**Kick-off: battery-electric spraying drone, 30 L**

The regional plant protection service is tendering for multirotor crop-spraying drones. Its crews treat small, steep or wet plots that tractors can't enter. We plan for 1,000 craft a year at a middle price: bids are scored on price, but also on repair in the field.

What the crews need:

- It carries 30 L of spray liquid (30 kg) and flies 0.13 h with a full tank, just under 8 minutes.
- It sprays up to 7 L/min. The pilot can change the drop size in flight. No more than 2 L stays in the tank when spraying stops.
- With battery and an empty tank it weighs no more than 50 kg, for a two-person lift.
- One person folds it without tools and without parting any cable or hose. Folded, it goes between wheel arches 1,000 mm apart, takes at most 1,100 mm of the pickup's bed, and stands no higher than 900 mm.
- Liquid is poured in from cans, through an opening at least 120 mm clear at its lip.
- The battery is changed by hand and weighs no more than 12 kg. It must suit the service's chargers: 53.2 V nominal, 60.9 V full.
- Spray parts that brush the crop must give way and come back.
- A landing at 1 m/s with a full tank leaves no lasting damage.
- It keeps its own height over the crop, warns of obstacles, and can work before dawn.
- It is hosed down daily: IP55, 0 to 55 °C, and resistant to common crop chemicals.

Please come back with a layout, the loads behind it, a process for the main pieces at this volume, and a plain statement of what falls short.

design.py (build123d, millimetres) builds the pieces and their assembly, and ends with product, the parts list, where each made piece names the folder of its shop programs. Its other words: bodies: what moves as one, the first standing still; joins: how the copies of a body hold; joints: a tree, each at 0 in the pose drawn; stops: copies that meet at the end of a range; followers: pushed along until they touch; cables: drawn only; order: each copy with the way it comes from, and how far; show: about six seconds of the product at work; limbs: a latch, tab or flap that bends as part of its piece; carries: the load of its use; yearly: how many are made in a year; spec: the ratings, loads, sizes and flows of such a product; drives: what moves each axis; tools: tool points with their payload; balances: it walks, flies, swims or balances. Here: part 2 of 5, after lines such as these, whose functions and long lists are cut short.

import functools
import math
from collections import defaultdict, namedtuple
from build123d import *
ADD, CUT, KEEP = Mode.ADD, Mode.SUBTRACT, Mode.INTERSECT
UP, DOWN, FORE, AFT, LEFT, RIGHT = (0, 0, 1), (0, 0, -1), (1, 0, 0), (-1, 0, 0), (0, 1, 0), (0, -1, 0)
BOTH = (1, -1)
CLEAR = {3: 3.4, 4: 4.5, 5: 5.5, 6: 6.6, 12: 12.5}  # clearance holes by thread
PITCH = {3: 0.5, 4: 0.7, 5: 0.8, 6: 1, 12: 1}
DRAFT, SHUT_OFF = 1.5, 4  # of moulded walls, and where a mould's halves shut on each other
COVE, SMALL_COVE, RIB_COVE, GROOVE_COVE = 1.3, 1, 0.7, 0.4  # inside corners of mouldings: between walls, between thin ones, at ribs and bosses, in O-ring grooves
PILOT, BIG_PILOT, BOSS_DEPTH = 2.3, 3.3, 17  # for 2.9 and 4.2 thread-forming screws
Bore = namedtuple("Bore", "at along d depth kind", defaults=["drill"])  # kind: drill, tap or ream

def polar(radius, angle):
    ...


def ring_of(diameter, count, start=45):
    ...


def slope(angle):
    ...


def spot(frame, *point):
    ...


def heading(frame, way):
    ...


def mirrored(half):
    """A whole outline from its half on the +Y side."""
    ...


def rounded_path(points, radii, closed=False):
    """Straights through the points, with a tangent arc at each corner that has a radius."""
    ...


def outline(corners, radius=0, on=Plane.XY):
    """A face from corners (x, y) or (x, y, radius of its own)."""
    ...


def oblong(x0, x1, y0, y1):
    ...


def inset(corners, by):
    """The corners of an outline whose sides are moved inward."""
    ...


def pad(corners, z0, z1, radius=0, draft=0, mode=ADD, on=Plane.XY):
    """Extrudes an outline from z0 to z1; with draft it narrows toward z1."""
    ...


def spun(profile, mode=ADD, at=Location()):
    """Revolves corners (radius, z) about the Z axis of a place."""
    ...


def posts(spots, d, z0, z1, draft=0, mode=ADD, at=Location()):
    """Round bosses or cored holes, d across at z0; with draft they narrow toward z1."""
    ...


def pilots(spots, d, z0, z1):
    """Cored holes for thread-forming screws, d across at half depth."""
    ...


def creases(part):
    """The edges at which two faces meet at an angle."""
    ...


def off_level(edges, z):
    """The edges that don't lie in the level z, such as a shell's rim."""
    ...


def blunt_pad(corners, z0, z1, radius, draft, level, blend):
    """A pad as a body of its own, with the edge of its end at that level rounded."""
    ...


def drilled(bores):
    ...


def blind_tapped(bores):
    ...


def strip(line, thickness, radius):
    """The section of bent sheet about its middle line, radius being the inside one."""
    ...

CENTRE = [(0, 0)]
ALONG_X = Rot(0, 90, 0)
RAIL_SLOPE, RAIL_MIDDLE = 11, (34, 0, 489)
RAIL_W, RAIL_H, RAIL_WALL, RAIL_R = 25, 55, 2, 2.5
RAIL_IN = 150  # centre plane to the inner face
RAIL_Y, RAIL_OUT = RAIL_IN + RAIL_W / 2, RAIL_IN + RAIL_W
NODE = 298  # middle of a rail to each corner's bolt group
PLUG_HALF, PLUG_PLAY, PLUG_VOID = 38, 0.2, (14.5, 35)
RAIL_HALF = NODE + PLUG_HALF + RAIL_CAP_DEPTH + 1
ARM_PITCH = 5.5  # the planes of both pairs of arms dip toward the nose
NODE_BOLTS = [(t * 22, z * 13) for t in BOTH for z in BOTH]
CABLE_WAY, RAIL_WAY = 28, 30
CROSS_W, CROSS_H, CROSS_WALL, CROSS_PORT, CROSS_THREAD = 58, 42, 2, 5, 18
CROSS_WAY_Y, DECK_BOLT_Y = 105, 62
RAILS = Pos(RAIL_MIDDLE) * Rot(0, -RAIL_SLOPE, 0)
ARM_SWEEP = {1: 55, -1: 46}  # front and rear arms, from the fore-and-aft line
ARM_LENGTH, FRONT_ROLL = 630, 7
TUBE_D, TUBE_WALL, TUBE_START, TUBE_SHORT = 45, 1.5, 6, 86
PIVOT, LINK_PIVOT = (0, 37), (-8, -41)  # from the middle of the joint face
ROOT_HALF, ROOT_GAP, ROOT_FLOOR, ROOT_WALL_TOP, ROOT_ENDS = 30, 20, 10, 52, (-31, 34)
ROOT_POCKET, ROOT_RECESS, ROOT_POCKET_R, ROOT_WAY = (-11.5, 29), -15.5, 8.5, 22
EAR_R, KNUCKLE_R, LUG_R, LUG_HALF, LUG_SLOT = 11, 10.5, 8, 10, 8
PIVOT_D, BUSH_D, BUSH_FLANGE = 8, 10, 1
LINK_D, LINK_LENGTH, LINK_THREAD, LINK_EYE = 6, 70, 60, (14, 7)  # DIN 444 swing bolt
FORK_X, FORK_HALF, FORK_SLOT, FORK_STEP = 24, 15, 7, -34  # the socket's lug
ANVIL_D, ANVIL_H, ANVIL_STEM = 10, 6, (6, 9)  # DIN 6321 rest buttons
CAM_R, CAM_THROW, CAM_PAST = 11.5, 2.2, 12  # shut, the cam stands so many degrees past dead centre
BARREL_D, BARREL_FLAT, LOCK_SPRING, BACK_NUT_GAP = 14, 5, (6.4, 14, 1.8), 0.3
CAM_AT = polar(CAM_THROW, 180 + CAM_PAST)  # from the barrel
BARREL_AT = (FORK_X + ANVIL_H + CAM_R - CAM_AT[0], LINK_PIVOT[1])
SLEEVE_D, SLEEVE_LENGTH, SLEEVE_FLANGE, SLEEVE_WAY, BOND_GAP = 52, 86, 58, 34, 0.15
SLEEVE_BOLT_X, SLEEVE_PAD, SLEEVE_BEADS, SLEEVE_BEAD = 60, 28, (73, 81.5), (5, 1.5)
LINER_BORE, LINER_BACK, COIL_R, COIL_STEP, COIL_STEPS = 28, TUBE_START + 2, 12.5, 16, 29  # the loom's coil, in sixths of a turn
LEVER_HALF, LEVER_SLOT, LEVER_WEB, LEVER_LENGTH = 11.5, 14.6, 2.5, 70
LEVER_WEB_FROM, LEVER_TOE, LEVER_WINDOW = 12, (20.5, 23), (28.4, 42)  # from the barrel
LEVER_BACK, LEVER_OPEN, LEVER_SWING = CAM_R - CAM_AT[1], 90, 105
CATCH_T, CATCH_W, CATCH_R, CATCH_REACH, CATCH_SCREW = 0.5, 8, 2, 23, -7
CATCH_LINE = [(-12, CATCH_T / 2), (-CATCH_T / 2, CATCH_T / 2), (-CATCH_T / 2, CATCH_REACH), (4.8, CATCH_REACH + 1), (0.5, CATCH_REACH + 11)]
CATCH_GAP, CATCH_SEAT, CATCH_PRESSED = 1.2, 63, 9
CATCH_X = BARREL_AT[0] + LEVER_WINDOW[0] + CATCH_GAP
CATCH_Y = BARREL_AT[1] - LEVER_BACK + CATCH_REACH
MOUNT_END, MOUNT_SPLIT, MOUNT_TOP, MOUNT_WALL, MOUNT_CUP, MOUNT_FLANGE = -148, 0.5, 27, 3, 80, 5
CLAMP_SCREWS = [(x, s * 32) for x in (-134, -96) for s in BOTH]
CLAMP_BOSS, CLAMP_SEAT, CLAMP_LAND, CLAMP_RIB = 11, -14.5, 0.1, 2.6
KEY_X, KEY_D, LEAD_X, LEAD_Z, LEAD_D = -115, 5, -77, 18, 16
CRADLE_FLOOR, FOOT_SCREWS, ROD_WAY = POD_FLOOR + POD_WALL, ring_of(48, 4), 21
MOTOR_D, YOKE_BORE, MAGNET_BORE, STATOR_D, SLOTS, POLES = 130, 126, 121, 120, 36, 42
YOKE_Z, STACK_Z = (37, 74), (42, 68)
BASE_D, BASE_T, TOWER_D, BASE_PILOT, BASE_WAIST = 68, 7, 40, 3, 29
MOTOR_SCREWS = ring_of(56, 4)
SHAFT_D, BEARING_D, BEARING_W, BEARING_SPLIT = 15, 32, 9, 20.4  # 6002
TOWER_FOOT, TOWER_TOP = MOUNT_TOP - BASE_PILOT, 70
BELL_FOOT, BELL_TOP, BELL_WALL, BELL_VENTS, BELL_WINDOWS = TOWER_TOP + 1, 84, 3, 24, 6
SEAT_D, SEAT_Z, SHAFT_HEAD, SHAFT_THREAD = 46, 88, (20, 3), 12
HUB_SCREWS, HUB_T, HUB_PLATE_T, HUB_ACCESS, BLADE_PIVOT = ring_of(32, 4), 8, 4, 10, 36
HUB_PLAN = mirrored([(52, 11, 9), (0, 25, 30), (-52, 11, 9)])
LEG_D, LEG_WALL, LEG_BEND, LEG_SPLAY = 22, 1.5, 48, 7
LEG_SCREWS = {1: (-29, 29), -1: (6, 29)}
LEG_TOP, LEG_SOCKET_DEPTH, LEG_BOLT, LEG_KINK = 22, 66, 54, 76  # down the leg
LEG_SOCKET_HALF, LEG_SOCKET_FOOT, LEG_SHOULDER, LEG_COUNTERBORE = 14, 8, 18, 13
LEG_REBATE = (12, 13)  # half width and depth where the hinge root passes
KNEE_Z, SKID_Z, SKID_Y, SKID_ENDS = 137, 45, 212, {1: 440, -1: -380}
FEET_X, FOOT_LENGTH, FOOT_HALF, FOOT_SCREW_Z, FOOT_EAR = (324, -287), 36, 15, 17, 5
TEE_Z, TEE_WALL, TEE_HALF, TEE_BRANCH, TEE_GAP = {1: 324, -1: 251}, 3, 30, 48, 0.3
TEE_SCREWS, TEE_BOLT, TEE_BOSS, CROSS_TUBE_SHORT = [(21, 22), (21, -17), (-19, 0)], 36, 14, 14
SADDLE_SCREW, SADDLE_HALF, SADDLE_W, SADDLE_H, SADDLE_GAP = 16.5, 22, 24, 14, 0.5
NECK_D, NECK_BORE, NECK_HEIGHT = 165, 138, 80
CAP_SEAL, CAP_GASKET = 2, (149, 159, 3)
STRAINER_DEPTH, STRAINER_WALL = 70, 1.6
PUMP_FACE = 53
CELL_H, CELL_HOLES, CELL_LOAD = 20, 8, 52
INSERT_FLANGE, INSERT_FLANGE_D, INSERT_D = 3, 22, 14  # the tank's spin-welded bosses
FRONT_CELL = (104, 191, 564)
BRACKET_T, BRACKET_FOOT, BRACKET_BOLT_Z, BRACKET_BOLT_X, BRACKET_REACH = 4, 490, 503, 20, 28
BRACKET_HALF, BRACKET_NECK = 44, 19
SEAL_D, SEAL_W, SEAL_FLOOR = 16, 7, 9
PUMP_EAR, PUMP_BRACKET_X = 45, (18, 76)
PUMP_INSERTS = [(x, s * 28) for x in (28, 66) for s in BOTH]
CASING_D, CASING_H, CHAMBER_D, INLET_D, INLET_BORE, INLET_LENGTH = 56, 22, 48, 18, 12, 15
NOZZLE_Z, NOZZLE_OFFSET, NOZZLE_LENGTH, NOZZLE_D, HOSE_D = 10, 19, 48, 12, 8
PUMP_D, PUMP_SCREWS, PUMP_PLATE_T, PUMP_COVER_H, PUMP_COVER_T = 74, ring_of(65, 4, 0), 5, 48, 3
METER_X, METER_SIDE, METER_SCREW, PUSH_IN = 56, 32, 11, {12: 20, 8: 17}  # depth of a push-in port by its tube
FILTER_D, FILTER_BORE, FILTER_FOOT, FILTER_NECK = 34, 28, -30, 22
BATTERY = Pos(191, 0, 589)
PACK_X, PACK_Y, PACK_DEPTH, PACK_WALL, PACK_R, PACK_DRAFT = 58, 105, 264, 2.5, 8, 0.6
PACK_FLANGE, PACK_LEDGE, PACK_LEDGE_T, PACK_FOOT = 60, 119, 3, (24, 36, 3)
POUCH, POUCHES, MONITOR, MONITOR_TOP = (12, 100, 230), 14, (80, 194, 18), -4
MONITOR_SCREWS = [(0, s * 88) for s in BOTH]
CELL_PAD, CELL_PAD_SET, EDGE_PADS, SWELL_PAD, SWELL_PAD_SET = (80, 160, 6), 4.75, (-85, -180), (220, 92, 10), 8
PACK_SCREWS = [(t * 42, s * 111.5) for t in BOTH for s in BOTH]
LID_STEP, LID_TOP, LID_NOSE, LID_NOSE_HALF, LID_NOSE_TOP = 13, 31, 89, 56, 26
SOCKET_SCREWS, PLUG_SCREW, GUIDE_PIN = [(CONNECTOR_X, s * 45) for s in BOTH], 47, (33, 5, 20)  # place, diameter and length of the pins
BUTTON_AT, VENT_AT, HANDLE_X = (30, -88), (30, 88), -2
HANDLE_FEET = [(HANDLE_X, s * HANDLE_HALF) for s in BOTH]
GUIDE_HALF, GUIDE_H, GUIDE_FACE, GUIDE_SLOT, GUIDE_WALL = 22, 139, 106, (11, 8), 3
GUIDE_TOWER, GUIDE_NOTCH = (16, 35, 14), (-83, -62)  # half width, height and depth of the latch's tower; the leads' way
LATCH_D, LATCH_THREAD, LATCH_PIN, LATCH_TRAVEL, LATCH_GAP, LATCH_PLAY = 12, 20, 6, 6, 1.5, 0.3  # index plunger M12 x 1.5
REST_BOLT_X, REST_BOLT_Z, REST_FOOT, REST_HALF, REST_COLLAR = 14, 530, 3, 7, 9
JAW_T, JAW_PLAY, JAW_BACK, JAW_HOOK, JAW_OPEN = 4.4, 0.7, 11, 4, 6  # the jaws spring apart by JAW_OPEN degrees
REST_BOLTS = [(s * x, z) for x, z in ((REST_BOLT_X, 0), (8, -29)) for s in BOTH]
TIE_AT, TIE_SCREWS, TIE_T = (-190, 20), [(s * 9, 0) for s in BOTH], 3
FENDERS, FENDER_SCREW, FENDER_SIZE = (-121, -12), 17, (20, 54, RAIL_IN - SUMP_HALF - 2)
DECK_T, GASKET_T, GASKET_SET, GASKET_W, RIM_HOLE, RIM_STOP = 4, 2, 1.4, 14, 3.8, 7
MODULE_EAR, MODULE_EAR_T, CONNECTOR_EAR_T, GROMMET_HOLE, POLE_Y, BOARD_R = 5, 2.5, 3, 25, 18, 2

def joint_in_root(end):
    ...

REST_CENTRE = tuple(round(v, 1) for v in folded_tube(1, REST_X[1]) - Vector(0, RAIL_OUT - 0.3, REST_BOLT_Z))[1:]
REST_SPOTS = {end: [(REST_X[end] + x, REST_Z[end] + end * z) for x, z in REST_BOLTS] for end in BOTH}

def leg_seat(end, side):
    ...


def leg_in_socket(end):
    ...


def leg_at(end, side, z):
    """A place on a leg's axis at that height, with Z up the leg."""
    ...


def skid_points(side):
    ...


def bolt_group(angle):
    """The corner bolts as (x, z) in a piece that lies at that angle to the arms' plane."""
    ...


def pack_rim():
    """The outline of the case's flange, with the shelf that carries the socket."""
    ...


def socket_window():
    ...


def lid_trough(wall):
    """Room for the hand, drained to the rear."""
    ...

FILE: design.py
@functools.cache
def lid_body(wall):
    ledge, nose = LID_STEP - wall, LID_NOSE_TOP - wall
    with BuildPart() as body:
        pad(inset(oblong(-PACK_X, PACK_X, -PACK_Y, PACK_Y), wall), 0, LID_TOP - wall, PACK_R + 2 - wall, 2)
        fillet(body.edges().group_by(Axis.Z)[-1], 5 - wall)
        add(blunt_pad(inset(oblong(-PACK_FLANGE, PACK_FLANGE, -PACK_LEDGE, PACK_LEDGE), wall), 0, ledge, PACK_R - wall, 1, ledge, COVE if wall else RIB_COVE))  # its top stays wide for the latches
        fillet(body.edges(Select.NEW), RIB_COVE if wall else COVE)
        add(blunt_pad(inset(oblong(0, LID_NOSE, -LID_NOSE_HALF, LID_NOSE_HALF), wall), 0, nose, 6 - wall, 1, nose, COVE + PACK_WALL - wall))
        fillet(off_level(creases(body.part), 0), RIB_COVE if wall else SMALL_COVE)
        add(lid_trough(wall), mode=CUT)
        if wall:
            fillet(off_level(creases(body.part), 0), COVE - 0.1)
    return body.part


def make_battery_lid():
    """Origin on its rim, which lies on the gasket; the screw bosses reach through to the case and set the squeeze."""
    with BuildPart() as lid:
        add(lid_body(0))
        add(lid_body(PACK_WALL), mode=CUT)
        for spots, foot, top in ((PACK_SCREWS, -GASKET_SET, LID_STEP), (SOCKET_SCREWS, CONNECTOR_EAR_T, LID_NOSE_TOP), (MONITOR_SCREWS, MONITOR_TOP - GASKET_SET, LID_TOP)):
            posts(spots, 6, foot, top - 1, -0.6)
            fillet(lid.edges(Select.NEW), RIB_COVE)
            pilots(spots, PILOT, foot, foot + 11.5)
        posts(HANDLE_FEET, CLEAR[5], 0, PACK_WALL, mode=CUT)
        posts([BUTTON_AT, VENT_AT], CLEAR[12], LID_TOP - PACK_WALL, LID_TOP, mode=CUT)
    return lid.part


def make_battery_gasket():
    """Seals the lid's rim and the socket's flange to the case"""
    with BuildPart() as gasket:
        with BuildSketch():
            add(outline(pack_rim()))
            add([outline(inset(oblong(-PACK_X, PACK_X, -PACK_Y, PACK_Y), PACK_WALL), PACK_R - PACK_WALL), outline(socket_window())], mode=CUT)
            with Locations(PACK_SCREWS + SOCKET_SCREWS):
                Circle(3.1, mode=CUT)
        extrude(amount=GASKET_T)
    return gasket.part


def foam_pad(length, width, thickness):
    with BuildPart() as foam:
        with BuildSketch():
            RectangleRounded(length, width, 5)
        extrude(amount=thickness)
    return foam.part


def make_cell_pad():
    """Beds the pouches' edges on all four sides"""
    return foam_pad(*CELL_PAD)


def make_swell_pad():
    """Two on each face of the stack keep it pressed, and leave it room to grow by 8%"""
    return foam_pad(*SWELL_PAD)


# ---------------------------------------------------------------- skids

def skid_holes(side):
    return [Bore(spot(leg_seat(end, side) * leg_in_socket(end), 0, LEG_D / 2, -LEG_BOLT), RIGHT, CLEAR[5], LEG_D) for end in BOTH]


def bent_tube(points, d, wall, radius):
    path = rounded_path(points, [radius] * len(points))
    start = Plane(path @ 0, z_dir=path % 0)
    return sweep(Face(Wire.make_circle(d / 2, start), [Wire.make_circle(d / 2 - wall, start)]), path)


def make_left_skid():
    with BuildPart() as skid:
        bent_tube(skid_points(1), LEG_D, LEG_WALL, LEG_BEND)
        drilled(skid_holes(1))
    return skid.part


def make_right_skid():
    with BuildPart() as skid:
        add(make_left_skid())
        mirror(about=Plane.XZ, mode=Mode.REPLACE)
    return skid.part


# ---------------------------------------------------------------- landing gear fittings

def leg_socket_outline(end):
    tips = [(p.X, p.Z, 1) for p in (spot(leg_in_socket(end), s * LEG_SOCKET_HALF, 0, -LEG_SOCKET_DEPTH) for s in BOTH)]
    shoulders = [[(s * PLUG_HALF, -LEG_SOCKET_FOOT, 2), (s * LEG_SHOULDER, -LEG_SOCKET_FOOT, 7)] for s in BOTH]
    return [(-PLUG_HALF, 0), (PLUG_HALF, 0), *shoulders[0], *tips, *(reversed(shoulders[1]) if end > 0 else [])]


def leg_bore(end):
    return Bore(spot(leg_in_socket(end), 0, 0, -LEG_SOCKET_DEPTH), heading(leg_in_socket(end), UP), LEG_D + 0.2, LEG_SOCKET_DEPTH - LEG_TOP)


def leg_socket(end):
    screws = [(x, 0) for x in LEG_SCREWS[end]]
    with BuildPart() as socket:
        pad(leg_socket_outline(end), -LEG_SOCKET_HALF, LEG_SOCKET_HALF, on=Plane.XZ)
        for s in BOTH:
            pad(oblong(-2 * PLUG_HALF, 2 * PLUG_HALF, s * LEG_REBATE[0], s * LEG_SOCKET_HALF), 0, -LEG_REBATE[1], mode=CUT)
        drilled([leg_bore(end), Bore(spot(leg_in_socket(end), 0, LEG_SOCKET_HALF, -LEG_BOLT), RIGHT, CLEAR[5], 2 * LEG_SOCKET_HALF)])
        posts(screws, CLEAR[6], 0, -LEG_SOCKET_FOOT, mode=CUT)
        posts(screws, LEG_COUNTERBORE, -LEG_SOCKET_FOOT, -LEG_SOCKET_DEPTH, mode=CUT)
    return socket.part


def make_front_leg_socket():
    return leg_socket(1)


def make_rear_leg_socket():
    return leg_socket(-1)


TEE_BRANCH_AT = Rot(0, 0, LEG_SPLAY) * ALONG_X


def tee_room():
    with BuildPart() as room:
        posts(CENTRE, LEG_D, -2 * TEE_HALF, 2 * TEE_HALF, at=Rot(90, 0, 0))
        spun([(0, 0), (LEG_D / 2 - 0.6, 0), (LEG_D / 2, CROSS_TUBE_SHORT - 1), (LEG_D / 2, 2 * TEE_BRANCH), (0, 2 * TEE_BRANCH)], at=TEE_BRANCH_AT)
    return room.part


def make_tee_half():
    """The leg lies along Y and the cross tube leaves toward +X."""
    r = LEG_D / 2 + TEE_WALL
    tip = [tuple(spot(Rot(0, 0, LEG_SPLAY), TEE_BRANCH, s * (r + 1), 0))[:2] for s in BOTH]
    with BuildPart() as half:
        posts(CENTRE, 2 * r, -TEE_HALF - 1, TEE_HALF + 1, at=Rot(90, 0, 0))
        posts(CENTRE, 2 * r - 0.6, 0, TEE_BRANCH + 1, at=TEE_BRANCH_AT)
        posts(CENTRE, 3 * TEE_BRANCH, 0, TEE_GAP + TEE_WALL)
        pad([(-25, 8), (-r - 1.5, TEE_HALF), (r + 8, TEE_HALF), *tip, (r + 4, -TEE_HALF), (-r - 1.5, -TEE_HALF), (-25, -8)], TEE_GAP, r + 1, 2, DRAFT, KEEP)
        posts([polar(TEE_BOLT, LEG_SPLAY)], 9, TEE_BOSS, TEE_WALL, -DRAFT)
        add(tee_room(), mode=CUT)
        posts([*TEE_SCREWS, polar(TEE_BOLT, LEG_SPLAY)], CLEAR[4], 0, TEE_BOSS, mode=CUT)
    return half.part


def make_tee_counter_half():
    with BuildPart() as half:
        add(make_tee_half())
        mirror(about=Plane.XY, mode=Mode.REPLACE)
    return half.part


def cross_tube_half(end):
    return round(leg_at(end, 1, TEE_Z[end]).position.Y - CROSS_TUBE_SHORT)


def cross_tube_holes(end):
    return [Bore((LEG_D / 2, s * round(leg_at(end, 1, TEE_Z[end]).position.Y - TEE_BOLT, 1), 0), AFT, CLEAR[4], LEG_D) for s in BOTH]


def cross_tube(end):
    with BuildPart() as tube:
        with BuildSketch(Plane.XZ):
            Circle(LEG_D / 2)
            Circle(LEG_D / 2 - LEG_WALL, mode=CUT)
        extrude(amount=cross_tube_half(end), both=True)
        drilled(cross_tube_holes(end))
    return tube.part


def make_front_cross_tube():
    return cross_tube(1)


def make_rear_cross_tube():
    return cross_tube(-1)


SADDLE_HOLES = [Bore((s * SADDLE_SCREW, 0, SADDLE_H), DOWN, CLEAR[4], SADDLE_H) for s in BOTH]


def make_saddle():
    """Half a tube clamp, cut from an extrusion."""
    with BuildPart() as saddle:
        with BuildSketch(Plane.XZ):
            add(outline(oblong(-SADDLE_HALF, SADDLE_HALF, SADDLE_GAP, SADDLE_H), 1.5))
            Circle(LEG_D / 2, mode=CUT)
        extrude(amount=SADDLE_W / 2, both=True)
        drilled(SADDLE_HOLES)
    return saddle.part


def foot_room():
    with BuildPart() as room:
        posts(CENTRE, LEG_D, -FOOT_LENGTH / 2, 2 * FOOT_LENGTH, at=ALONG_X)
        pad(oblong(-FOOT_LENGTH / 2, 2 * FOOT_LENGTH, -0.75, 0.75), 0, FOOT_SCREW_Z + 6)
    return room.part


def make_foot():
    """The soft rubber under the tube adds the travel that the legs lack in a hard landing"""
    top, half = FOOT_SCREW_Z + 6, FOOT_LENGTH / 2
    with BuildPart() as foot:
        pad([(y, z, r) for z, y, r in mirrored([(-SKID_Z, FOOT_HALF, 4), (8, FOOT_HALF, 8), (12, FOOT_EAR + 3, 0), (12, FOOT_EAR, 0.5), (top, FOOT_EAR, 1)])], -half, half, on=Plane.YZ)
        pad([(-half, -SKID_Z), (half, -SKID_Z), (half - 3, 8), (half - 9, top), (9 - half, top), (3 - half, 8)], -FOOT_HALF, FOOT_HALF, 2, mode=KEEP, on=Plane.XZ)
        add(foot_room(), mode=CUT)
        drilled([Bore((0, FOOT_EAR, FOOT_SCREW_Z), RIGHT, CLEAR[4], 2 * FOOT_EAR)])
    return foot.part


# ---------------------------------------------------------------- frame

def on_rail(x, z):
    """A point of the side view, along and across the rail."""
    p = spot(RAILS.inverse(), x, 0, z)
    return p.X, p.Z


def cross_holes(spots, d, width):
    return [Bore((x, width / 2, z), RIGHT, d, width) for x, z in spots]


RAIL_BOLTS = bolt_group(ARM_PITCH + RAIL_SLOPE)
SPACER_WALLS = 2  # sleeves keep the screws from crushing the rail
RAIL_SLEEVES = {4: [(x, s * FENDER_SCREW) for x in FENDERS for s in BOTH] + [on_rail(*at) for end in BOTH for at in REST_SPOTS[end]],
                5: [on_rail(FRONT_CELL[0] + s * BRACKET_BOLT_X, BRACKET_BOLT_Z) for s in BOTH]}
RAIL_HOLES = [*cross_holes([(end * NODE + x, z) for end in BOTH for x, z in RAIL_BOLTS], CLEAR[6], RAIL_W),
              *cross_holes([(end * NODE, 0) for end in BOTH], RAIL_WAY, RAIL_W),
              *cross_holes([(TIE_AT[0] + x, TIE_AT[1]) for x, _ in TIE_SCREWS], CLEAR[3], RAIL_W),
              *(hole for d, spots in RAIL_SLEEVES.items() for hole in cross_holes(spots, d + SPACER_WALLS + 0.2, RAIL_W)),
              *[Bore((end * NODE + x, 0, -RAIL_H / 2), UP, CLEAR[6], RAIL_WALL + 1) for end in BOTH for x in LEG_SCREWS[end]]]
PLUG_W, PLUG_H = (size - 2 * (RAIL_WALL + PLUG_PLAY) for size in (RAIL_W, RAIL_H))
PLUG_HOLES = [*cross_holes(CENTRE, RAIL_WAY, PLUG_W), *cross_holes(RAIL_BOLTS, CLEAR[6], PLUG_W),
              *[Bore((x, 0, -PLUG_H / 2), UP, 6, (PLUG_H - PLUG_VOID[1]) / 2 + 1, "tap") for x in sorted({*LEG_SCREWS[1], *LEG_SCREWS[-1]})]]
CROSS_BOLTS = {1: [(t * CELL_HOLES, s * DECK_BOLT_Y) for t in BOTH for s in BOTH], -1: [(t * CELL_HOLES, 0) for t in BOTH]}  # for the deck, and for the rear load cell
CROSS_HOLES = [*[Bore((x, y, s * CROSS_H / 2), (0, 0, -s), d, CROSS_WALL + 1) for s, d in ((1, 5.2 + SPACER_WALLS), (-1, CLEAR[5])) for x, y in CROSS_BOLTS[1] + CROSS_BOLTS[-1]],
               *[Bore((0, s * CROSS_WAY_Y, -CROSS_H / 2), UP, CABLE_WAY, CROSS_WALL + 1) for s in BOTH],
               *[Bore((x, s * RAIL_IN, z), (0, -s, 0), 6, CROSS_THREAD, "tap") for s in BOTH for x, z in bolt_group(ARM_PITCH)]]


def make_side_rail():
    with BuildPart() as rail:
        with BuildSketch(Plane.YZ):
            RectangleRounded(RAIL_W, RAIL_H, RAIL_R)
            RectangleRounded(RAIL_W - 2 * RAIL_WALL, RAIL_H - 2 * RAIL_WALL, RAIL_R - RAIL_WALL, mode=CUT)
        extrude(amount=RAIL_HALF, both=True)
        drilled(RAIL_HOLES)
    return rail.part


def make_rail_plug():
    """Keeps the corner bolts from crushing the rail, and carries the leg's threads"""
    with BuildPart() as plug:
        with BuildSketch(Plane.YZ):
            RectangleRounded(PLUG_W, PLUG_H, 1.5)
            RectangleRounded(*PLUG_VOID, 3, mode=CUT)
        extrude(amount=PLUG_HALF, both=True)
        drilled(PLUG_HOLES)
    return plug.part


def make_cross_member():
    """An extrusion with a screw port in each corner."""
    with BuildPart() as member:
        with BuildSketch(Plane.XZ):
            RectangleRounded(CROSS_W, CROSS_H, 3)
            with Locations(bolt_group(ARM_PITCH)):
                Circle(CROSS_PORT / 2, mode=CUT)
        extrude(amount=RAIL_IN, both=True)
        with BuildSketch(Plane.XZ):
            Rectangle(CROSS_W - 2 * CROSS_WALL, CROSS_H - 2 * CROSS_WALL)
            with Locations([(x + math.copysign(9.5, x), z + math.copysign(9.5, z)) for x, z in bolt_group(ARM_PITCH)]):
                RectangleRounded(30, 30, 5, mode=CUT)
        extrude(amount=RAIL_IN, both=True, mode=CUT)
        drilled(CROSS_HOLES)
    return member.part


BRACKET_LINE = [(BRACKET_T / 2, BRACKET_FOOT - FRONT_CELL[2]), (BRACKET_T / 2, -BRACKET_T / 2), (BRACKET_REACH, -BRACKET_T / 2)]


def make_tank_bracket():
    """Origin on the rail's outer face, level with the load cell's seat."""
    foot, bolt = BRACKET_FOOT - FRONT_CELL[2], BRACKET_BOLT_Z - FRONT_CELL[2]
    with BuildPart() as bracket:
        pad(strip(BRACKET_LINE, BRACKET_T, BRACKET_T), -BRACKET_HALF, BRACKET_HALF, on=Plane.YZ)
        pad([(x, z, r) for z, x, r in mirrored([(foot, BRACKET_HALF, 5), (bolt + 16, BRACKET_HALF, 8), (-12, BRACKET_NECK, 5), (1, BRACKET_NECK, 0)])], 1, -BRACKET_REACH, mode=KEEP, on=Plane.XZ)
        drilled([Bore((s * BRACKET_BOLT_X, 0, bolt), LEFT, CLEAR[5], BRACKET_T) for s in BOTH])
        posts([(s * CELL_HOLES, FRONT_CELL[1] - RAIL_OUT) for s in BOTH], CLEAR[5], 0, -BRACKET_T, mode=CUT)
    return bracket.part


def fender_room():
    w, h, depth = FENDER_SIZE
    with BuildPart() as room:
        pad(inset(oblong(-w / 2, w / 2, -h / 2, h / 2), 2), 0, depth - 2, 4, DRAFT)
        pad([(-9, -1), (-7, 22, 6), (7, 22, 6), (9, -1)], -w, w, on=Plane.YZ)  # way for the hose
    return room.part


def make_tank_fender():
    """Keeps the tank in the middle between the rails; Z points from the rail to the tank"""
    w, h, depth = FENDER_SIZE
    screws = [(0, s * FENDER_SCREW) for s in BOTH]
    with BuildPart() as fender:
        pad(oblong(-w / 2, w / 2, -h / 2, h / 2), 0, depth, 6, DRAFT)
        fillet(fender.edges().group_by(Axis.Z)[-1], 2)
        add(fender_room(), mode=CUT)
        posts(screws, 8, 0, depth - 1, -0.6)
        pilots(screws, BIG_PILOT, 0, BOSS_DEPTH)
        posts(screws, 5.4, depth, BOSS_DEPTH, 0.6, CUT)
    return fender.part


GUIDE_DEPTH = RAIL_IN - GUIDE_FACE
GUIDE_SCREWS = [(x, z - BATTERY.position.Z + PACK_LEDGE_T + REST_BOLT_Z) for x, z in REST_BOLTS]
LATCH_Y = PACK_LEDGE_T + GASKET_SET + LID_STEP + LATCH_PLAY + LATCH_PIN / 2
LATCH_SEAT = RAIL_IN - PACK_LEDGE - LATCH_GAP - LATCH_THREAD


def guide_body(wall):
    with BuildPart() as body:
        pad(oblong(wall - GUIDE_HALF, GUIDE_HALF - wall, wall - GUIDE_H, -wall - 1 if wall else 1), 0, GUIDE_DEPTH - wall, 5 - wall, 1)
        half, floor = GUIDE_SLOT[0] + wall, GUIDE_DEPTH - GUIDE_SLOT[1] - wall
        pad([(-half, floor), (half, floor), (half + 0.3, GUIDE_DEPTH + 1), (-half - 0.3, GUIDE_DEPTH + 1)], -2, GUIDE_H + 1, mode=CUT, on=Plane.XZ)
        split(bisect_by=Plane.XZ)
        half, high, deep = GUIDE_TOWER
        pad(oblong(wall - half, half - wall, -12, high - wall), 0, LATCH_SEAT if wall else deep, 5 - wall, 1)
    return body.part


def guide_notch():
    """The way of the leads along the rail."""
    low, high = GUIDE_NOTCH
    with BuildPart() as notch:
        pad([(low - 1, -1), (low, 17, 5), (high, 17, 5), (high + 1, -1)], -GUIDE_H, GUIDE_H, on=Plane.YZ)
    return notch.part


def make_battery_guide():
    """Z points from the rail to the battery, whose ledge rests on the face at Y = 0. Its heel bears on the rail under the notch, and its tower carries the latch."""
    with BuildPart() as guide:
        add(guide_body(0))
        add([guide_body(GUIDE_WALL), guide_notch()], mode=CUT)
        posts(GUIDE_SCREWS[2:], 8, 0, GUIDE_DEPTH - GUIDE_SLOT[1] - 1, -0.6)
        for x, y in GUIDE_SCREWS[:2]:
            pad(oblong(x - math.copysign(4, x), x + math.copysign(6.5, x), y - 4, y + 4), 0, GUIDE_DEPTH - GUIDE_SLOT[1] - 1, 1.5, -0.6)
            pad(oblong(x - math.copysign(1.5, x), x + math.copysign(5.6, x), y - 4.35, y + 4.35), GUIDE_DEPTH - GUIDE_SLOT[1] - 1, GUIDE_DEPTH - 1, 0, -0.6)
        pilots(GUIDE_SCREWS, BIG_PILOT, 0, BOSS_DEPTH)
        posts(GUIDE_SCREWS, 5, BOSS_DEPTH, GUIDE_DEPTH, -0.6, CUT)
        pad(oblong(-REST_BOLT_X, REST_BOLT_X, GUIDE_SCREWS[0][1] - 2.2, GUIDE_SCREWS[0][1] + 2.2), GUIDE_DEPTH - GUIDE_SLOT[1], GUIDE_DEPTH, 0, -1, CUT)
        posts([(0, LATCH_Y)], LATCH_D + 0.1, GUIDE_TOWER[2], LATCH_SEAT, -1, CUT)
    return guide.part


REST_HOLES = [Bore((x, 0, z), LEFT, REST_COLLAR + 0.1, REST_FOOT) for x, z in REST_BOLTS]
JAW_R = TUBE_D / 2 + JAW_PLAY + JAW_T / 2  # to the middle of the jaws


def rest_beam():
    """An I section from the foot to the back of the fork."""
    y, z = REST_CENTRE[0] - JAW_R, REST_CENTRE[1]
    beam = [(2, -16), (y, z - 5.5), (y, z + 6.5), (2, 14)]
    channel = [(u + du, v + dv) for (u, v), (du, dv) in zip(beam, oblong(-1, 1, 2.5, -2.5))]
    with BuildPart() as body:
        for s in BOTH:
            pad(beam, 0, s * (REST_HALF - 1.5), 0, DRAFT, on=Plane.YZ)
            add(Plane.YZ * blunt_pad(channel, s * REST_HALF, s * 1.1, 0, DRAFT, s * 1.1, 1.8), mode=CUT)
    return body.part


def make_arm_rest():
    """A fork whose jaws snap over the folded arm's tube. Origin on the rail's outer face, between its screws."""
    (y, z), r, half, foot = REST_CENTRE, JAW_R, REST_BOLT_X + 8, (REST_BOLTS[-1][1] - 8, 17)
    jaws = [(y + u, z + v) for u, v in mirrored([(24, r + 3), (13.5, r - JAW_HOOK), (6.5, r), (-JAW_BACK, r), (-r, JAW_BACK)])]
    with BuildPart() as rest:
        for s in BOTH:
            pad(oblong(-1, REST_FOOT + 0.05, *foot), 0, s * half, 0, 0.6, on=Plane.YZ)
        pad(oblong(-half, half, *foot), 0, -REST_FOOT - 1, 4, mode=KEEP, on=Plane.XZ)
        for s in BOTH:
            pad(strip(jaws, JAW_T, 3), 0, s * REST_HALF, 0, DRAFT, on=Plane.YZ)
        add(rest_beam())
        fillet(rest.edges(Select.NEW), SMALL_COVE)
        drilled(REST_HOLES)
    return rest.part


# ---------------------------------------------------------------- arm hinge and lock

def in_root(end, x, y, *radius):
    return (*tuple(spot(joint_in_root(end), x, y, 0))[:2], *radius)


def root_cheek(end):
    """Plan of a hinge root: X along the rail, Y outward from its face."""
    ear, corner, heel = Vector(in_root(end, *PIVOT)), in_root(end, 0, 1 - SLEEVE_FLANGE / 2), Vector(ROOT_ENDS[0], ROOT_FLOOR)
    reach = heel - ear
    tangent = ear + reach.normalized().rotate(Axis.Z, -math.degrees(math.acos(EAR_R / reach.length))) * EAR_R
    waist = (ROOT_ENDS[1], corner[1] - (corner[0] - ROOT_ENDS[1]) * slope(ARM_SWEEP[end]), 10)
    with BuildSketch() as cheek:
        add(outline([(ROOT_ENDS[0], 0), (ROOT_ENDS[1], 0), waist, corner, *(tuple(p)[:2] for p in (ear, tangent, heel))]))
        with Locations(ear):
            Circle(EAR_R)
        fillet(cheek.vertices().sort_by_distance((*in_root(end, 0, PIVOT[1] - EAR_R), 0))[0], 5.2)
    return cheek.sketch.face()


def root_lug(end):
    back = LINK_PIVOT[1] - LUG_R
    return [(ROOT_ENDS[1] - 2, 0), (ROOT_ENDS[1], 0), in_root(end, -14, back, LUG_R), in_root(end, 0, back, LUG_R), in_root(end, 0, -20), (ROOT_ENDS[1] - 2, 2 * ROOT_FLOOR)]


def root_slot(end):
    """Where the slot for the swing bolt's eye ends, along the rail."""
    return round(in_root(end, *LINK_PIVOT)[0] - LINK_EYE[0] / 2 - 3)


def hinge_root(end):
    with BuildPart() as root:
        extrude(root_cheek(end), ROOT_HALF, both=True)
        pad(root_lug(end), -LUG_HALF, LUG_HALF)
        pad(oblong(-60, 60, ROOT_WALL_TOP, 100), -ROOT_GAP, ROOT_GAP, mode=CUT)
        for span in (ROOT_POCKET, (-60, ROOT_RECESS)):  # seats of the corner bolts
            pad(oblong(*span, -ROOT_GAP, ROOT_GAP), -ROOT_FLOOR, -ROOT_WALL_TOP, ROOT_POCKET_R, mode=CUT, on=Plane.XZ)
        drilled([Bore((x, 0, z), LEFT, CLEAR[6], ROOT_FLOOR) for x, z in NODE_BOLTS] + [Bore((0, 0, 0), LEFT, ROOT_WAY, ROOT_FLOOR)])
        posts([in_root(end, *PIVOT)], PIVOT_D + 0.03, -ROOT_HALF, ROOT_HALF, mode=CUT)
        posts([in_root(end, *LINK_PIVOT)], LINK_D + 0.05, -ROOT_HALF, ROOT_HALF, mode=CUT)
        pad(oblong(root_slot(end), 90, -LUG_SLOT / 2, LUG_SLOT / 2), 0, -ROOT_WALL_TOP, LUG_SLOT / 2, mode=CUT, on=Plane.XZ)
    return root.part


def make_front_hinge_root():
    return hinge_root(1)


def make_rear_hinge_root():
    return hinge_root(-1)


KNUCKLE_HALF, FORGING_STOCK = ROOT_GAP - BUSH_FLANGE - 0.1, 1.1
CATCH_THREAD = Bore((CATCH_X - CATCH_SCREW, CATCH_Y, 0), LEFT, 3, 11, "tap")
ANVIL_HOLES = [Bore((FORK_X, BARREL_AT[1] + CAM_AT[1], s * (LEVER_HALF + LEVER_SLOT / 2) / 2), AFT, ANVIL_STEM[0], FORK_X, "ream") for s in BOTH]
SLEEVE_THREADS = [Bore((SLEEVE_BOLT_X, 0, s * SLEEVE_PAD), (0, 0, -s), 5, 6, "tap") for s in BOTH]


def socket_forging():
    """The arm socket as forged, with stock on the faces that are milled."""
    r, stock, (wide, high) = SLEEVE_D / 2, FORGING_STOCK, SLEEVE_BEAD
    with BuildPart() as forging:
        spun([(0, -5), (SLEEVE_FLANGE / 2, -5), (SLEEVE_FLANGE / 2, 5), (r, 12, 10), (r, SLEEVE_LENGTH + 5), (0, SLEEVE_LENGTH + 5)], at=ALONG_X)
        for x in SLEEVE_BEADS:
            spun([(r - 1, x - wide / 2 - 0.6), (r + high, x - wide / 2 + 0.9, 1), (r + high, x + wide / 2 - 0.9, 1), (r - 1, x + wide / 2 + 0.6)], at=ALONG_X)
        pad(mirrored([(SLEEVE_LENGTH + stock + 1.6, 0), (SLEEVE_LENGTH + stock, 30), (-stock, 30), (-stock - 1.6, 0)]), -40, 40, mode=KEEP, on=Plane.XZ)
        for s in BOTH:
            pad([(1, 14), (32, 14), (32, 22, 4), (7, PIVOT[1] + 6), (1, PIVOT[1] + 6)], 0, s * (KNUCKLE_HALF - 2), 0, 3)
            posts([PIVOT], 2 * KNUCKLE_R, 0, s * (KNUCKLE_HALF + stock), 3)
            pad([(1, -20), (1, LINK_PIVOT[1] - LUG_R, 5), (FORK_X + 2, LINK_PIVOT[1] - LUG_R, 2), (FORK_X + 2, -20)], 0, s * FORK_HALF, 0, 3)
            pad(oblong(CATCH_SEAT, SLEEVE_LENGTH - 0.5, CATCH_Y - 0.4 - stock, -20), 0, s * 5, 0, 3)
            posts([(SLEEVE_BOLT_X, 0)], 15, 0, s * (SLEEVE_PAD + stock), 3)
    return forging.part


def make_arm_socket():
    with BuildPart() as socket:
        add(socket_forging())
        for s in BOTH:  # faces of the knuckle and the screws' pads
            for area, z in (((-15, 15, PIVOT[1] - 11, 50), KNUCKLE_HALF), ((50, 70, -10, 10), SLEEVE_PAD)):
                pad(oblong(*area), s * z, s * (z + 2), mode=CUT)
        pad(oblong(-5, 0, -40, PIVOT[1] - KNUCKLE_R - 0.5), -40, 40, mode=CUT)  # joint face
        pad(oblong(SLEEVE_LENGTH, SLEEVE_LENGTH + 5, -40, 40), -40, 40, mode=CUT)
        pad(oblong(CATCH_SEAT - 2, SLEEVE_LENGTH, CATCH_Y - 5, CATCH_Y), -10, 10, mode=CUT)
        pad(oblong(FORK_X, FORK_X + 5, -60, FORK_STEP), -20, 20, mode=CUT)
        pad(oblong(0, FORK_X, -60, LINK_PIVOT[1] + LINK_D / 2), -FORK_SLOT / 2, FORK_SLOT / 2, mode=CUT)
        posts(CENTRE, TUBE_D + BOND_GAP, TUBE_START, SLEEVE_LENGTH, mode=CUT, at=ALONG_X)
        spun([(0, SLEEVE_LENGTH - 0.8), ((TUBE_D + BOND_GAP) / 2, SLEEVE_LENGTH - 0.8), ((TUBE_D + BOND_GAP) / 2 + 0.8, SLEEVE_LENGTH), (0, SLEEVE_LENGTH)], CUT, ALONG_X)
        posts(CENTRE, SLEEVE_WAY, -1, TUBE_START, mode=CUT, at=ALONG_X)
        posts([PIVOT], BUSH_D, -40, 40, mode=CUT)
        drilled([CATCH_THREAD, *ANVIL_HOLES, *SLEEVE_THREADS])
    return socket.part


def make_socket_liner():
    """The loom slides over its rounded mouth when the arm folds"""
    r, bore, back = SLEEVE_WAY / 2 + 0.2, LINER_BORE / 2, LINER_BACK
    with BuildPart() as liner:
        spun([(r - 0.5, 0.3), (r - 0.1, 1.2), (r, TUBE_START), (r + 3, TUBE_START), (r + 3, back), (bore, back, 2.5), (bore + 0.15, 0.3, 2.3)])
    return liner.part


BARREL_BODY, BARREL_HOLE, BARREL_EDGE = BARREL_D - 0.15, LINK_D + 0.2, 0.4


def make_lock_barrel():
    """The lever turns on its ends; the swing bolt passes through it, and springs and back nut bear on its flats"""
    with BuildPart() as barrel:
        Cylinder(BARREL_BODY / 2, 2 * LEVER_HALF)
        chamfer(barrel.edges().filter_by(GeomType.CIRCLE), BARREL_EDGE)
        for s in BOTH:
            pad(oblong(s * BARREL_FLAT, s * BARREL_D, -BARREL_D, BARREL_D), -LEVER_SLOT / 2, LEVER_SLOT / 2, mode=CUT)
        posts(CENTRE, BARREL_HOLE, -BARREL_D, BARREL_D, mode=CUT, at=ALONG_X)
    return barrel.part


def lever_body():
    """Origin on the barrel, with the lever shut."""
    (x, y), r, half = CAM_AT, CAM_R, LEVER_SLOT / 2
    back, web = -LEVER_BACK, LEVER_WEB - LEVER_BACK
    cheek = [(x - r, back, r), (LEVER_LENGTH, back, 1.5), (LEVER_LENGTH, back + 4.5, 2), (22, -1, 20), (x + 8, y + r, 10), (x - r, y + r, r)]
    with BuildPart() as lever:
        for s in BOTH:
            pad(cheek, s * half, s * LEVER_HALF)
        pad([(LEVER_WEB_FROM, back), (LEVER_WINDOW[0], back), (LEVER_WINDOW[0], web, 1), (LEVER_TOE[1], web, 1),
             *[(u, back + CATCH_REACH, 1) for u in reversed(LEVER_TOE)], (LEVER_TOE[0], web, 1), (LEVER_WEB_FROM, web, 1)], -half, half)
        pad([(LEVER_WINDOW[1], back), (LEVER_LENGTH, back, 1.5), (LEVER_LENGTH, web), (LEVER_WINDOW[1], web, 1)], -half, half)
    return lever.part

def make_lock_lever():
    """A cam lever that passes dead centre and stops with its toe on the socket. It draws the joint shut with 3.6 kN, more than the 3.1 kN of full thrust,
    at 1,170 MPa between its hardened cams and the rest buttons; a palm shuts it with 170 N."""
    with BuildPart() as lever:
        add(lever_body())
        posts(CENTRE, BARREL_D, -LEVER_HALF, LEVER_HALF, mode=CUT)
    return lever.part


def make_safety_catch():
    """A leaf spring that stands in the lever's window and snaps over its web; the thumb presses it aside."""
    with BuildPart() as catch:
        pad(strip(CATCH_LINE, CATCH_T, CATCH_R), -CATCH_W / 2, CATCH_W / 2, on=Plane.XZ)
        posts([(CATCH_SCREW, 0)], CLEAR[3], 0, CATCH_T, mode=CUT)
    return catch.part


TUBE_END = ARM_LENGTH - TUBE_SHORT


def tube_holes(roll):
    key = Pos(ARM_LENGTH + KEY_X, 0, 0) * Rot(roll, 0, 0)
    return [Bore((SLEEVE_BOLT_X, 0, TUBE_D / 2), DOWN, CLEAR[5], TUBE_D), Bore(spot(key, 0, 0, TUBE_D / 2), heading(key, DOWN), KEY_D + 0.2, TUBE_WALL + 1)]


def arm_tube(roll):
    """The key hole sets the motor's roll."""
    with BuildPart() as tube:
        with BuildSketch(Plane.YZ.offset(TUBE_START)):
            Circle(TUBE_D / 2)
            Circle(TUBE_D / 2 - TUBE_WALL, mode=CUT)
        extrude(amount=TUBE_END - TUBE_START)
        drilled(tube_holes(roll))
    return tube.part


def make_front_right_arm_tube():
    return arm_tube(FRONT_ROLL)


def make_front_left_arm_tube():
    return arm_tube(-FRONT_ROLL)


def make_rear_arm_tube():
    return arm_tube(0)


# ---------------------------------------------------------------- motor mount, motor and hub

MOUNT_THREADS = [Bore((x, y, z), way, 5, 12, "tap") for x, y in CLAMP_SCREWS for z, way in ((MOUNT_TOP, DOWN), (CLAMP_LAND, UP))]
CRADLE_THREADS = [Bore((x, y, CRADLE_FLOOR), UP, 4, 7, "tap") for x, y in FOOT_SCREWS]


def clamp_room(floor):
    with BuildPart() as room:
        posts(CENTRE, TUBE_D, MOUNT_END - 40, -20, at=ALONG_X)
        spun([(0, 0), (MOUNT_CUP / 2 - MOUNT_WALL, 0), (MOUNT_CUP / 2 - MOUNT_WALL - abs(floor) * slope(3), floor, 1.5), (0, floor)])
    return room.part


def clamp_half(way, top, floor, boss):
    """A half pipe with flanges that ends in a cup. Ribs take the screws' pull into the pipe, and bare lands that meet once the tube is gripped take the rest"""
    reach = MOUNT_CUP / 2
    with BuildPart() as half:
        posts(CENTRE, TUBE_D + 2 * MOUNT_WALL, MOUNT_END, -20, at=ALONG_X)
        spun([(0, 0), (MOUNT_CUP / 2, 0), (MOUNT_CUP / 2 - abs(top) * slope(3), top, 3), (0, top)])
        split(bisect_by=Plane((0, 0, way * MOUNT_SPLIT), z_dir=(0, 0, way)))
        pad(mirrored([(-20, reach - 10), (-86, reach), (MOUNT_END + 1, reach)]), way * MOUNT_SPLIT, way * (MOUNT_SPLIT + MOUNT_FLANGE), 8, 3)
        posts(CLAMP_SCREWS, CLAMP_BOSS, way * CLAMP_LAND, boss, DRAFT)
        for x, y in CLAMP_SCREWS[::2]:
            pad(oblong(x - CLAMP_RIB / 2, x + CLAMP_RIB / 2, 5 - y, y - 5), way * (MOUNT_TOP - 1), way * MOUNT_SPLIT, 0, -DRAFT)
        add(clamp_room(floor), mode=CUT)
    return half.part


MOUNT_CEILING, CRADLE_INSIDE = MOUNT_TOP - 4, CRADLE_FLOOR + 5.5


def mount_casting():
    with BuildPart() as mount:
        add(clamp_half(1, MOUNT_TOP, MOUNT_CEILING, MOUNT_TOP))
        posts([(KEY_X, 0)], KEY_D, TUBE_D / 2 + 1, TUBE_D / 2 - 3, 3)
        for at, d in ((CENTRE, TOWER_D + 0.2), (MOTOR_SCREWS, CLEAR[5])):
            posts(at, d, MOUNT_TOP, 18, -3, CUT)
        posts([(LEAD_X, 0)], LEAD_D, LEAD_Z, MOUNT_TOP, -3, CUT)
        for z, end in ((MOUNT_TOP, MOUNT_TOP - 10), (CLAMP_LAND, CLAMP_LAND + 10)):
            posts(CLAMP_SCREWS, 3.8, z, end, 2, CUT)
    return mount.part


def make_motor_mount():
    with BuildPart() as mount:
        add(mount_casting())
        posts(CLAMP_SCREWS, 5 - PITCH[5], 0, MOUNT_TOP, mode=CUT)
        drilled(MOUNT_THREADS)
    return mount.part


def cradle_casting():
    with BuildPart() as cradle:
        add(clamp_half(-1, CRADLE_FLOOR, CRADLE_INSIDE, CLAMP_SEAT))
        posts(CLAMP_SCREWS, CLEAR[5], CLAMP_SEAT, 0, -2, CUT)
        posts(CENTRE, GROMMET_HOLE, CRADLE_FLOOR, CRADLE_INSIDE, -3, CUT)
    return cradle.part


def make_motor_cradle():
    with BuildPart() as cradle:
        add(cradle_casting())
        drilled(CRADLE_THREADS)
    return cradle.part


BASE_TOP = MOUNT_TOP + BASE_T
BASE_OUTSIDE = [(TOWER_D / 2 - 0.5, TOWER_FOOT), (TOWER_D / 2, TOWER_FOOT + 0.5), (TOWER_D / 2, MOUNT_TOP), (BASE_D / 2, MOUNT_TOP), (BASE_D / 2, BASE_TOP), (TOWER_D / 2 + 2, BASE_TOP),
                (TOWER_D / 2 + 2, STACK_Z[0]), (TOWER_D / 2, STACK_Z[0]), (TOWER_D / 2, TOWER_TOP - 0.5), (TOWER_D / 2 - 0.5, TOWER_TOP)]
BEARING_SEAT = (BEARING_D - 0.02) / 2
BASE_INSIDE = [(BEARING_SEAT + 0.5, TOWER_TOP), (BEARING_SEAT, TOWER_TOP - 0.5), (BEARING_SEAT, TOWER_TOP - BEARING_W), (BASE_WAIST / 2, TOWER_TOP - BEARING_W),
               (BASE_WAIST / 2, TOWER_FOOT + BEARING_W), (BEARING_SEAT, TOWER_FOOT + BEARING_W), (BEARING_SEAT, TOWER_FOOT + 0.5), (BEARING_SEAT + 0.5, TOWER_FOOT)]
BASE_THREADS = [Bore((x, y, MOUNT_TOP), UP, 5, BASE_T, "tap") for x, y in MOTOR_SCREWS]


def make_motor_base():
    with BuildPart() as base:
        spun(BASE_OUTSIDE + BASE_INSIDE)
        drilled(BASE_THREADS)
    return base.part


BELL_OUTSIDE = [(SEAT_D / 2 - 0.5, SEAT_Z), (SEAT_D / 2, SEAT_Z - 0.5), (SEAT_D / 2, BELL_TOP), (MOTOR_D / 2 - 3, BELL_TOP), (MOTOR_D / 2, BELL_TOP - 3), (MOTOR_D / 2, YOKE_Z[1])]
BELL_REGISTER = [(YOKE_BORE / 2 - 0.03, YOKE_Z[1]), (YOKE_BORE / 2 - 0.03, BELL_FOOT + 0.5), (YOKE_BORE / 2 - 0.53, BELL_FOOT)]
BELL_HOLLOW = [(STATOR_D / 2 + 0.5, BELL_FOOT), (STATOR_D / 2 - 0.5, BELL_TOP - BELL_WALL, 1.5), (12, BELL_TOP - BELL_WALL, 1), (10.2, BELL_FOOT)]
BELL_VENT, BELL_WINDOW = (ring_of(MOTOR_D - 5, BELL_VENTS, 0), 8, BELL_TOP - 7), (ring_of(82, BELL_WINDOWS, 0), 26)  # the blade bolts' nuts hang in two of the windows


def make_motor_bell():
    r = SHAFT_D / 2
    with BuildPart() as bell:
        spun([(r, BELL_FOOT), (r, SEAT_Z - 0.6), (r + 0.6, SEAT_Z), *BELL_OUTSIDE, *BELL_REGISTER, *BELL_HOLLOW])
        posts(*BELL_VENT, BELL_TOP, mode=CUT)
        posts(*BELL_WINDOW, BELL_FOOT, BELL_TOP, mode=CUT)
        posts(HUB_SCREWS, 5, BELL_FOOT, SEAT_Z, mode=CUT)
    return bell.part


SHAFT_PROFILE = [(SHAFT_D / 2 - 0.5, TOWER_FOOT), (SHAFT_D / 2, TOWER_FOOT + 0.5), (SHAFT_D / 2, BELL_FOOT), (SHAFT_D / 2 + 0.025, BELL_FOOT + 0.5), (SHAFT_D / 2 + 0.025, SEAT_Z),
                 (SHAFT_HEAD[0] / 2 - 0.02, SEAT_Z), (SHAFT_HEAD[0] / 2 - 0.02, SEAT_Z + SHAFT_HEAD[1] - 0.5), (SHAFT_HEAD[0] / 2 - 0.5, SEAT_Z + SHAFT_HEAD[1])]


def make_motor_shaft():
    """Its head carries the lift and centres the propeller hub"""
    with BuildPart() as shaft:
        spun([(0, TOWER_FOOT), *SHAFT_PROFILE, (0, SEAT_Z + SHAFT_HEAD[1])])
        blind_tapped([Bore((0, 0, TOWER_FOOT), UP, 6, SHAFT_THREAD, "tap")])
    return shaft.part


BLADE_PIVOTS = [(s * BLADE_PIVOT, 0) for s in BOTH]


def fork_holes(thickness, screw_d):
    return [*[Bore((x, y, thickness), DOWN, screw_d, thickness) for x, y in HUB_SCREWS], *[Bore((x, y, thickness), DOWN, PIVOT_D, thickness, "ream") for x, y in BLADE_PIVOTS]]


HUB_HOLES = [Bore((0, 0, HUB_T), DOWN, SHAFT_HEAD[0], HUB_T, "ream"), *fork_holes(HUB_T, CLEAR[5])]
HUB_PLATE_HOLES = [Bore((0, 0, HUB_PLATE_T), DOWN, HUB_ACCESS, HUB_PLATE_T), *fork_holes(HUB_PLATE_T, HUB_ACCESS)]


def make_propeller_hub():
    with BuildPart() as hub:
        pad(HUB_PLAN, 0, HUB_T)
        drilled(HUB_HOLES)
    return hub.part


def make_hub_plate():
    """The hub's screws pass through its four large holes."""
    with BuildPart() as plate:
        pad(HUB_PLAN, 0, HUB_PLATE_T)
        drilled(HUB_PLATE_HOLES)
    return plate.part


# ---------------------------------------------------------------- filler, filter and pumps

def strainer_profile(wall):
    r = NECK_BORE / 2 - 0.5
    return [(r - wall, STRAINER_WALL), (r - 10 - wall, wall - STRAINER_DEPTH, 6 - wall), (0, wall - STRAINER_DEPTH), (0, STRAINER_WALL)]


def make_strainer():
    with BuildPart() as strainer:
        spun(strainer_profile(0))
        posts(CENTRE, NECK_BORE + 6, STRAINER_WALL, 0, DRAFT)
        spun(strainer_profile(STRAINER_WALL), CUT)
        with BuildSketch(Plane.XY.offset(-STRAINER_DEPTH)):
            with PolarLocations(35, 30):
                Rectangle(34, 1.5)
        extrude(amount=STRAINER_WALL, mode=CUT)
    return strainer.part


def make_cap_gasket():
    with BuildPart() as gasket:
        with BuildSketch():
            Circle(CAP_GASKET[1] / 2)
            Circle(CAP_GASKET[0] / 2, mode=CUT)
        extrude(amount=CAP_GASKET[2])
    return gasket.part


PUMP_SEAT = PUMP_FACE - INSERT_FLANGE - BRACKET_T
PUMP_EAR_R = PUMP_D / 2 + 2


def pump_bracket_line(side):
    return [(side * y, z) for y, z in ((14, PUMP_SEAT + BRACKET_T / 2), (PUMP_EAR + BRACKET_T / 2, PUMP_SEAT + BRACKET_T / 2), (PUMP_EAR + BRACKET_T / 2, -PUMP_EAR_R))]


def pump_bracket_threads(side):
    return [Bore((x, side * (PUMP_EAR + BRACKET_T), z), (0, -side, 0), 4, BRACKET_T, "tap") for x, z in [*PUMP_SCREWS, *[(METER_X, NOZZLE_OFFSET + t * METER_SCREW) for t in BOTH]]]


def pump_bracket_blank(side):
    (x0, x1), r = PUMP_BRACKET_X, PUMP_EAR_R
    with BuildPart() as bracket:
        pad(strip(pump_bracket_line(side), BRACKET_T, BRACKET_T), -r - 1, x1 + 1, on=Plane.YZ)
        pad([(x0, PUMP_FACE), (x1, PUMP_FACE), (x1, 0, 6), (14, -r, 36), (-r, -r, r - 1), (-r, r, r - 1), (x0, r, 2)], -60, 60, mode=KEEP, on=Plane.XZ)
        drilled([Bore((0, 60, 0), RIGHT, INLET_D + 0.4, 120)])
        posts(PUMP_INSERTS, CLEAR[5], PUMP_SEAT, PUMP_FACE, mode=CUT)
    return bracket.part


def make_left_pump_bracket():
    with BuildPart() as bracket:
        add(pump_bracket_blank(1))
        drilled(pump_bracket_threads(1))
    return bracket.part


def make_right_pump_bracket():
    with BuildPart() as bracket:
        add(make_left_pump_bracket())
        mirror(about=Plane.XZ, mode=Mode.REPLACE)
    return bracket.part


FILTER_SHOULDER, FILTER_TOP, FILTER_THREAD, INLET_SEAL = 19, PUMP_FACE + 7, 9, (21.2, 2.6)
FILTER_SEAL, FILTER_PITCH, FILTER_LEAD = 1.6, 1.5, 1.5
FILTER_STEP = 1.2  # the cap's spigot ends on this land of the body's mouth, which sets the seal's squeeze
FILTER_MINOR = FILTER_D / 2 - 0.54 * FILTER_PITCH


def filter_branch_core(side):
    with BuildPart() as core:
        spun([(0, 0), (INLET_D / 2 - 0.15, 0), (INLET_D / 2 + 0.25, PUMP_EAR - INLET_SEAL[1]), (INLET_SEAL[0] / 2, PUMP_EAR - INLET_SEAL[1], GROOVE_COVE), (INLET_SEAL[0] / 2, PUMP_EAR),
              (INLET_D / 2 + 3.5, PUMP_EAR), (INLET_D / 2 + 3.5, 2 * PUMP_EAR), (0, 2 * PUMP_EAR)], at=Rot(-90 * side, 0, 0))
    return core.part


def filter_room():
    r = FILTER_BORE / 2 - FILTER_STEP
    with BuildPart() as room:
        spun([(0, FILTER_FOOT), (r, FILTER_FOOT), (r - 0.45, FILTER_SHOULDER, SMALL_COVE), (FILTER_NECK / 2 - 2.3, FILTER_SHOULDER), (FILTER_NECK / 2 - 2.7, FILTER_TOP), (0, FILTER_TOP)])
    return room.part


def make_filter_body():
    """A cross: the tank feeds it from above, and a pump draws from each side."""
    r, neck = FILTER_D / 2, FILTER_NECK / 2
    with BuildPart() as body:
        spun([(0, FILTER_FOOT), (FILTER_MINOR - 0.2, FILTER_FOOT), (FILTER_MINOR - 0.15, FILTER_FOOT + FILTER_LEAD), (r - 0.07, FILTER_FOOT + FILTER_LEAD + 0.5),
              (r, FILTER_FOOT + FILTER_THREAD), (r + 0.4, 0), (r, FILTER_SHOULDER + 3, 2), (neck + 0.35, FILTER_SHOULDER + 3, 1), (neck, FILTER_TOP, 0.8), (0, FILTER_TOP)])
        posts(CENTRE, INLET_D + 7, -PUMP_EAR, PUMP_EAR, at=Rot(90, 0, 90))
        fillet(body.edges(Select.NEW), COVE)
        add([filter_room(), *(filter_branch_core(s) for s in BOTH)], mode=CUT)
    return body.part


def filter_cap(bore):
    """Origin on the filter body's mouth."""
    r, spigot = FILTER_D / 2, FILTER_BORE / 2 - 0.2
    ridge = [(spigot - 2.1, -FILTER_SEAL, RIB_COVE), (spigot - 2, 0), (spigot - 0.1, 0), (spigot, -FILTER_SEAL, GROOVE_COVE)]  # inner wall of the seal's groove
    with BuildPart() as cap:
        spun([(0, -FILTER_SEAL), *ridge, (FILTER_MINOR, -FILTER_SEAL, GROOVE_COVE), *bore, (r + 2.8, FILTER_THREAD), (r + 2.5, -FILTER_SEAL - 3, 2), (0, -FILTER_SEAL - 3)])
        posts(ring_of(FILTER_D + 5, 8, 22.5), 3, FILTER_THREAD, -FILTER_SEAL, DRAFT)
        fillet(off_level(cap.edges(Select.NEW), FILTER_THREAD), RIB_COVE)
    return cap.part


def make_filter_cap():
    return filter_cap([(FILTER_MINOR, FILTER_LEAD), (FILTER_D / 2, FILTER_LEAD), (FILTER_D / 2, FILTER_THREAD)])


CASING_SEAL = (CHAMBER_D + 4.8, 1.6)


def casing_room():
    with BuildPart() as room:
        spun([(0, -INLET_LENGTH), (INLET_BORE / 2, -INLET_LENGTH), (INLET_BORE / 2 + 0.8, 3), (CHAMBER_D / 2 - 0.1, 3, 1), (CHAMBER_D / 2 + 0.15, CASING_H - CASING_SEAL[1]),
              (CASING_SEAL[0] / 2, CASING_H - CASING_SEAL[1]), (CASING_SEAL[0] / 2, CASING_H), (0, CASING_H)])
    return room.part


def nozzle_core(side):
    with BuildPart() as core:
        spun([(0, 0), (HOSE_D / 2 - 0.4, 0), (HOSE_D / 2 + 0.1, NOZZLE_LENGTH), (NOZZLE_D / 2, NOZZLE_LENGTH), (NOZZLE_D / 2, 2 * NOZZLE_LENGTH), (0, 2 * NOZZLE_LENGTH)],
             at=Pos(0, -side * NOZZLE_OFFSET, NOZZLE_Z) * ALONG_X)
    return core.part


def make_right_pump_casing():
    """Origin on the bracket's ear: the inlet passes through it, and the outlet leaves on a tangent"""
    r = CASING_D / 2
    with BuildPart() as casing:
        spun([(0, -INLET_LENGTH), (INLET_D / 2 - 0.15, -INLET_LENGTH, 0.8), (INLET_D / 2, 0), (r - 0.3, 0, 2), (r, NOZZLE_Z), (r - 0.15, CASING_H), (0, CASING_H)])
        posts(CENTRE, NOZZLE_D, 0, NOZZLE_LENGTH, at=Pos(0, NOZZLE_OFFSET, NOZZLE_Z) * ALONG_X)
        for k in range(len(PUMP_SCREWS)):
            pad(oblong(r - 3, PUMP_D / 2, -4.5, 4.5), NOZZLE_Z, NOZZLE_Z + 4, 2, DRAFT, on=Plane(Rot(0, 0, 90 * k)))
        add([casing_room(), nozzle_core(-1)], mode=CUT)
        posts(PUMP_SCREWS, CLEAR[4], 0, CASING_H, mode=CUT)
    return casing.part


def make_left_pump_casing():
    with BuildPart() as casing:
        add(make_right_pump_casing())
        mirror(about=Plane.XZ, mode=Mode.REPLACE)
    return casing.part


SEAL_SEAT = [(SEAL_D / 2 + 0.5, -SEAL_FLOOR), (SEAL_D / 2, 0.5 - SEAL_FLOOR), (SEAL_D / 2, SEAL_W - SEAL_FLOOR), (5, SEAL_W - SEAL_FLOOR)]
SMALL_SCREW_SEAT = 3.2 - SEAL_FLOOR
PLATE_OUTSIDE = [(PUMP_D / 2 - 0.5, 0), (PUMP_D / 2, -0.5), (PUMP_D / 2, 0.5 - PUMP_PLATE_T), (PUMP_D / 2 - 0.5, -PUMP_PLATE_T),
                 (CHAMBER_D / 2, -PUMP_PLATE_T), (CHAMBER_D / 2, 0.8 - SEAL_FLOOR), (CHAMBER_D / 2 - 0.5, -SEAL_FLOOR)]
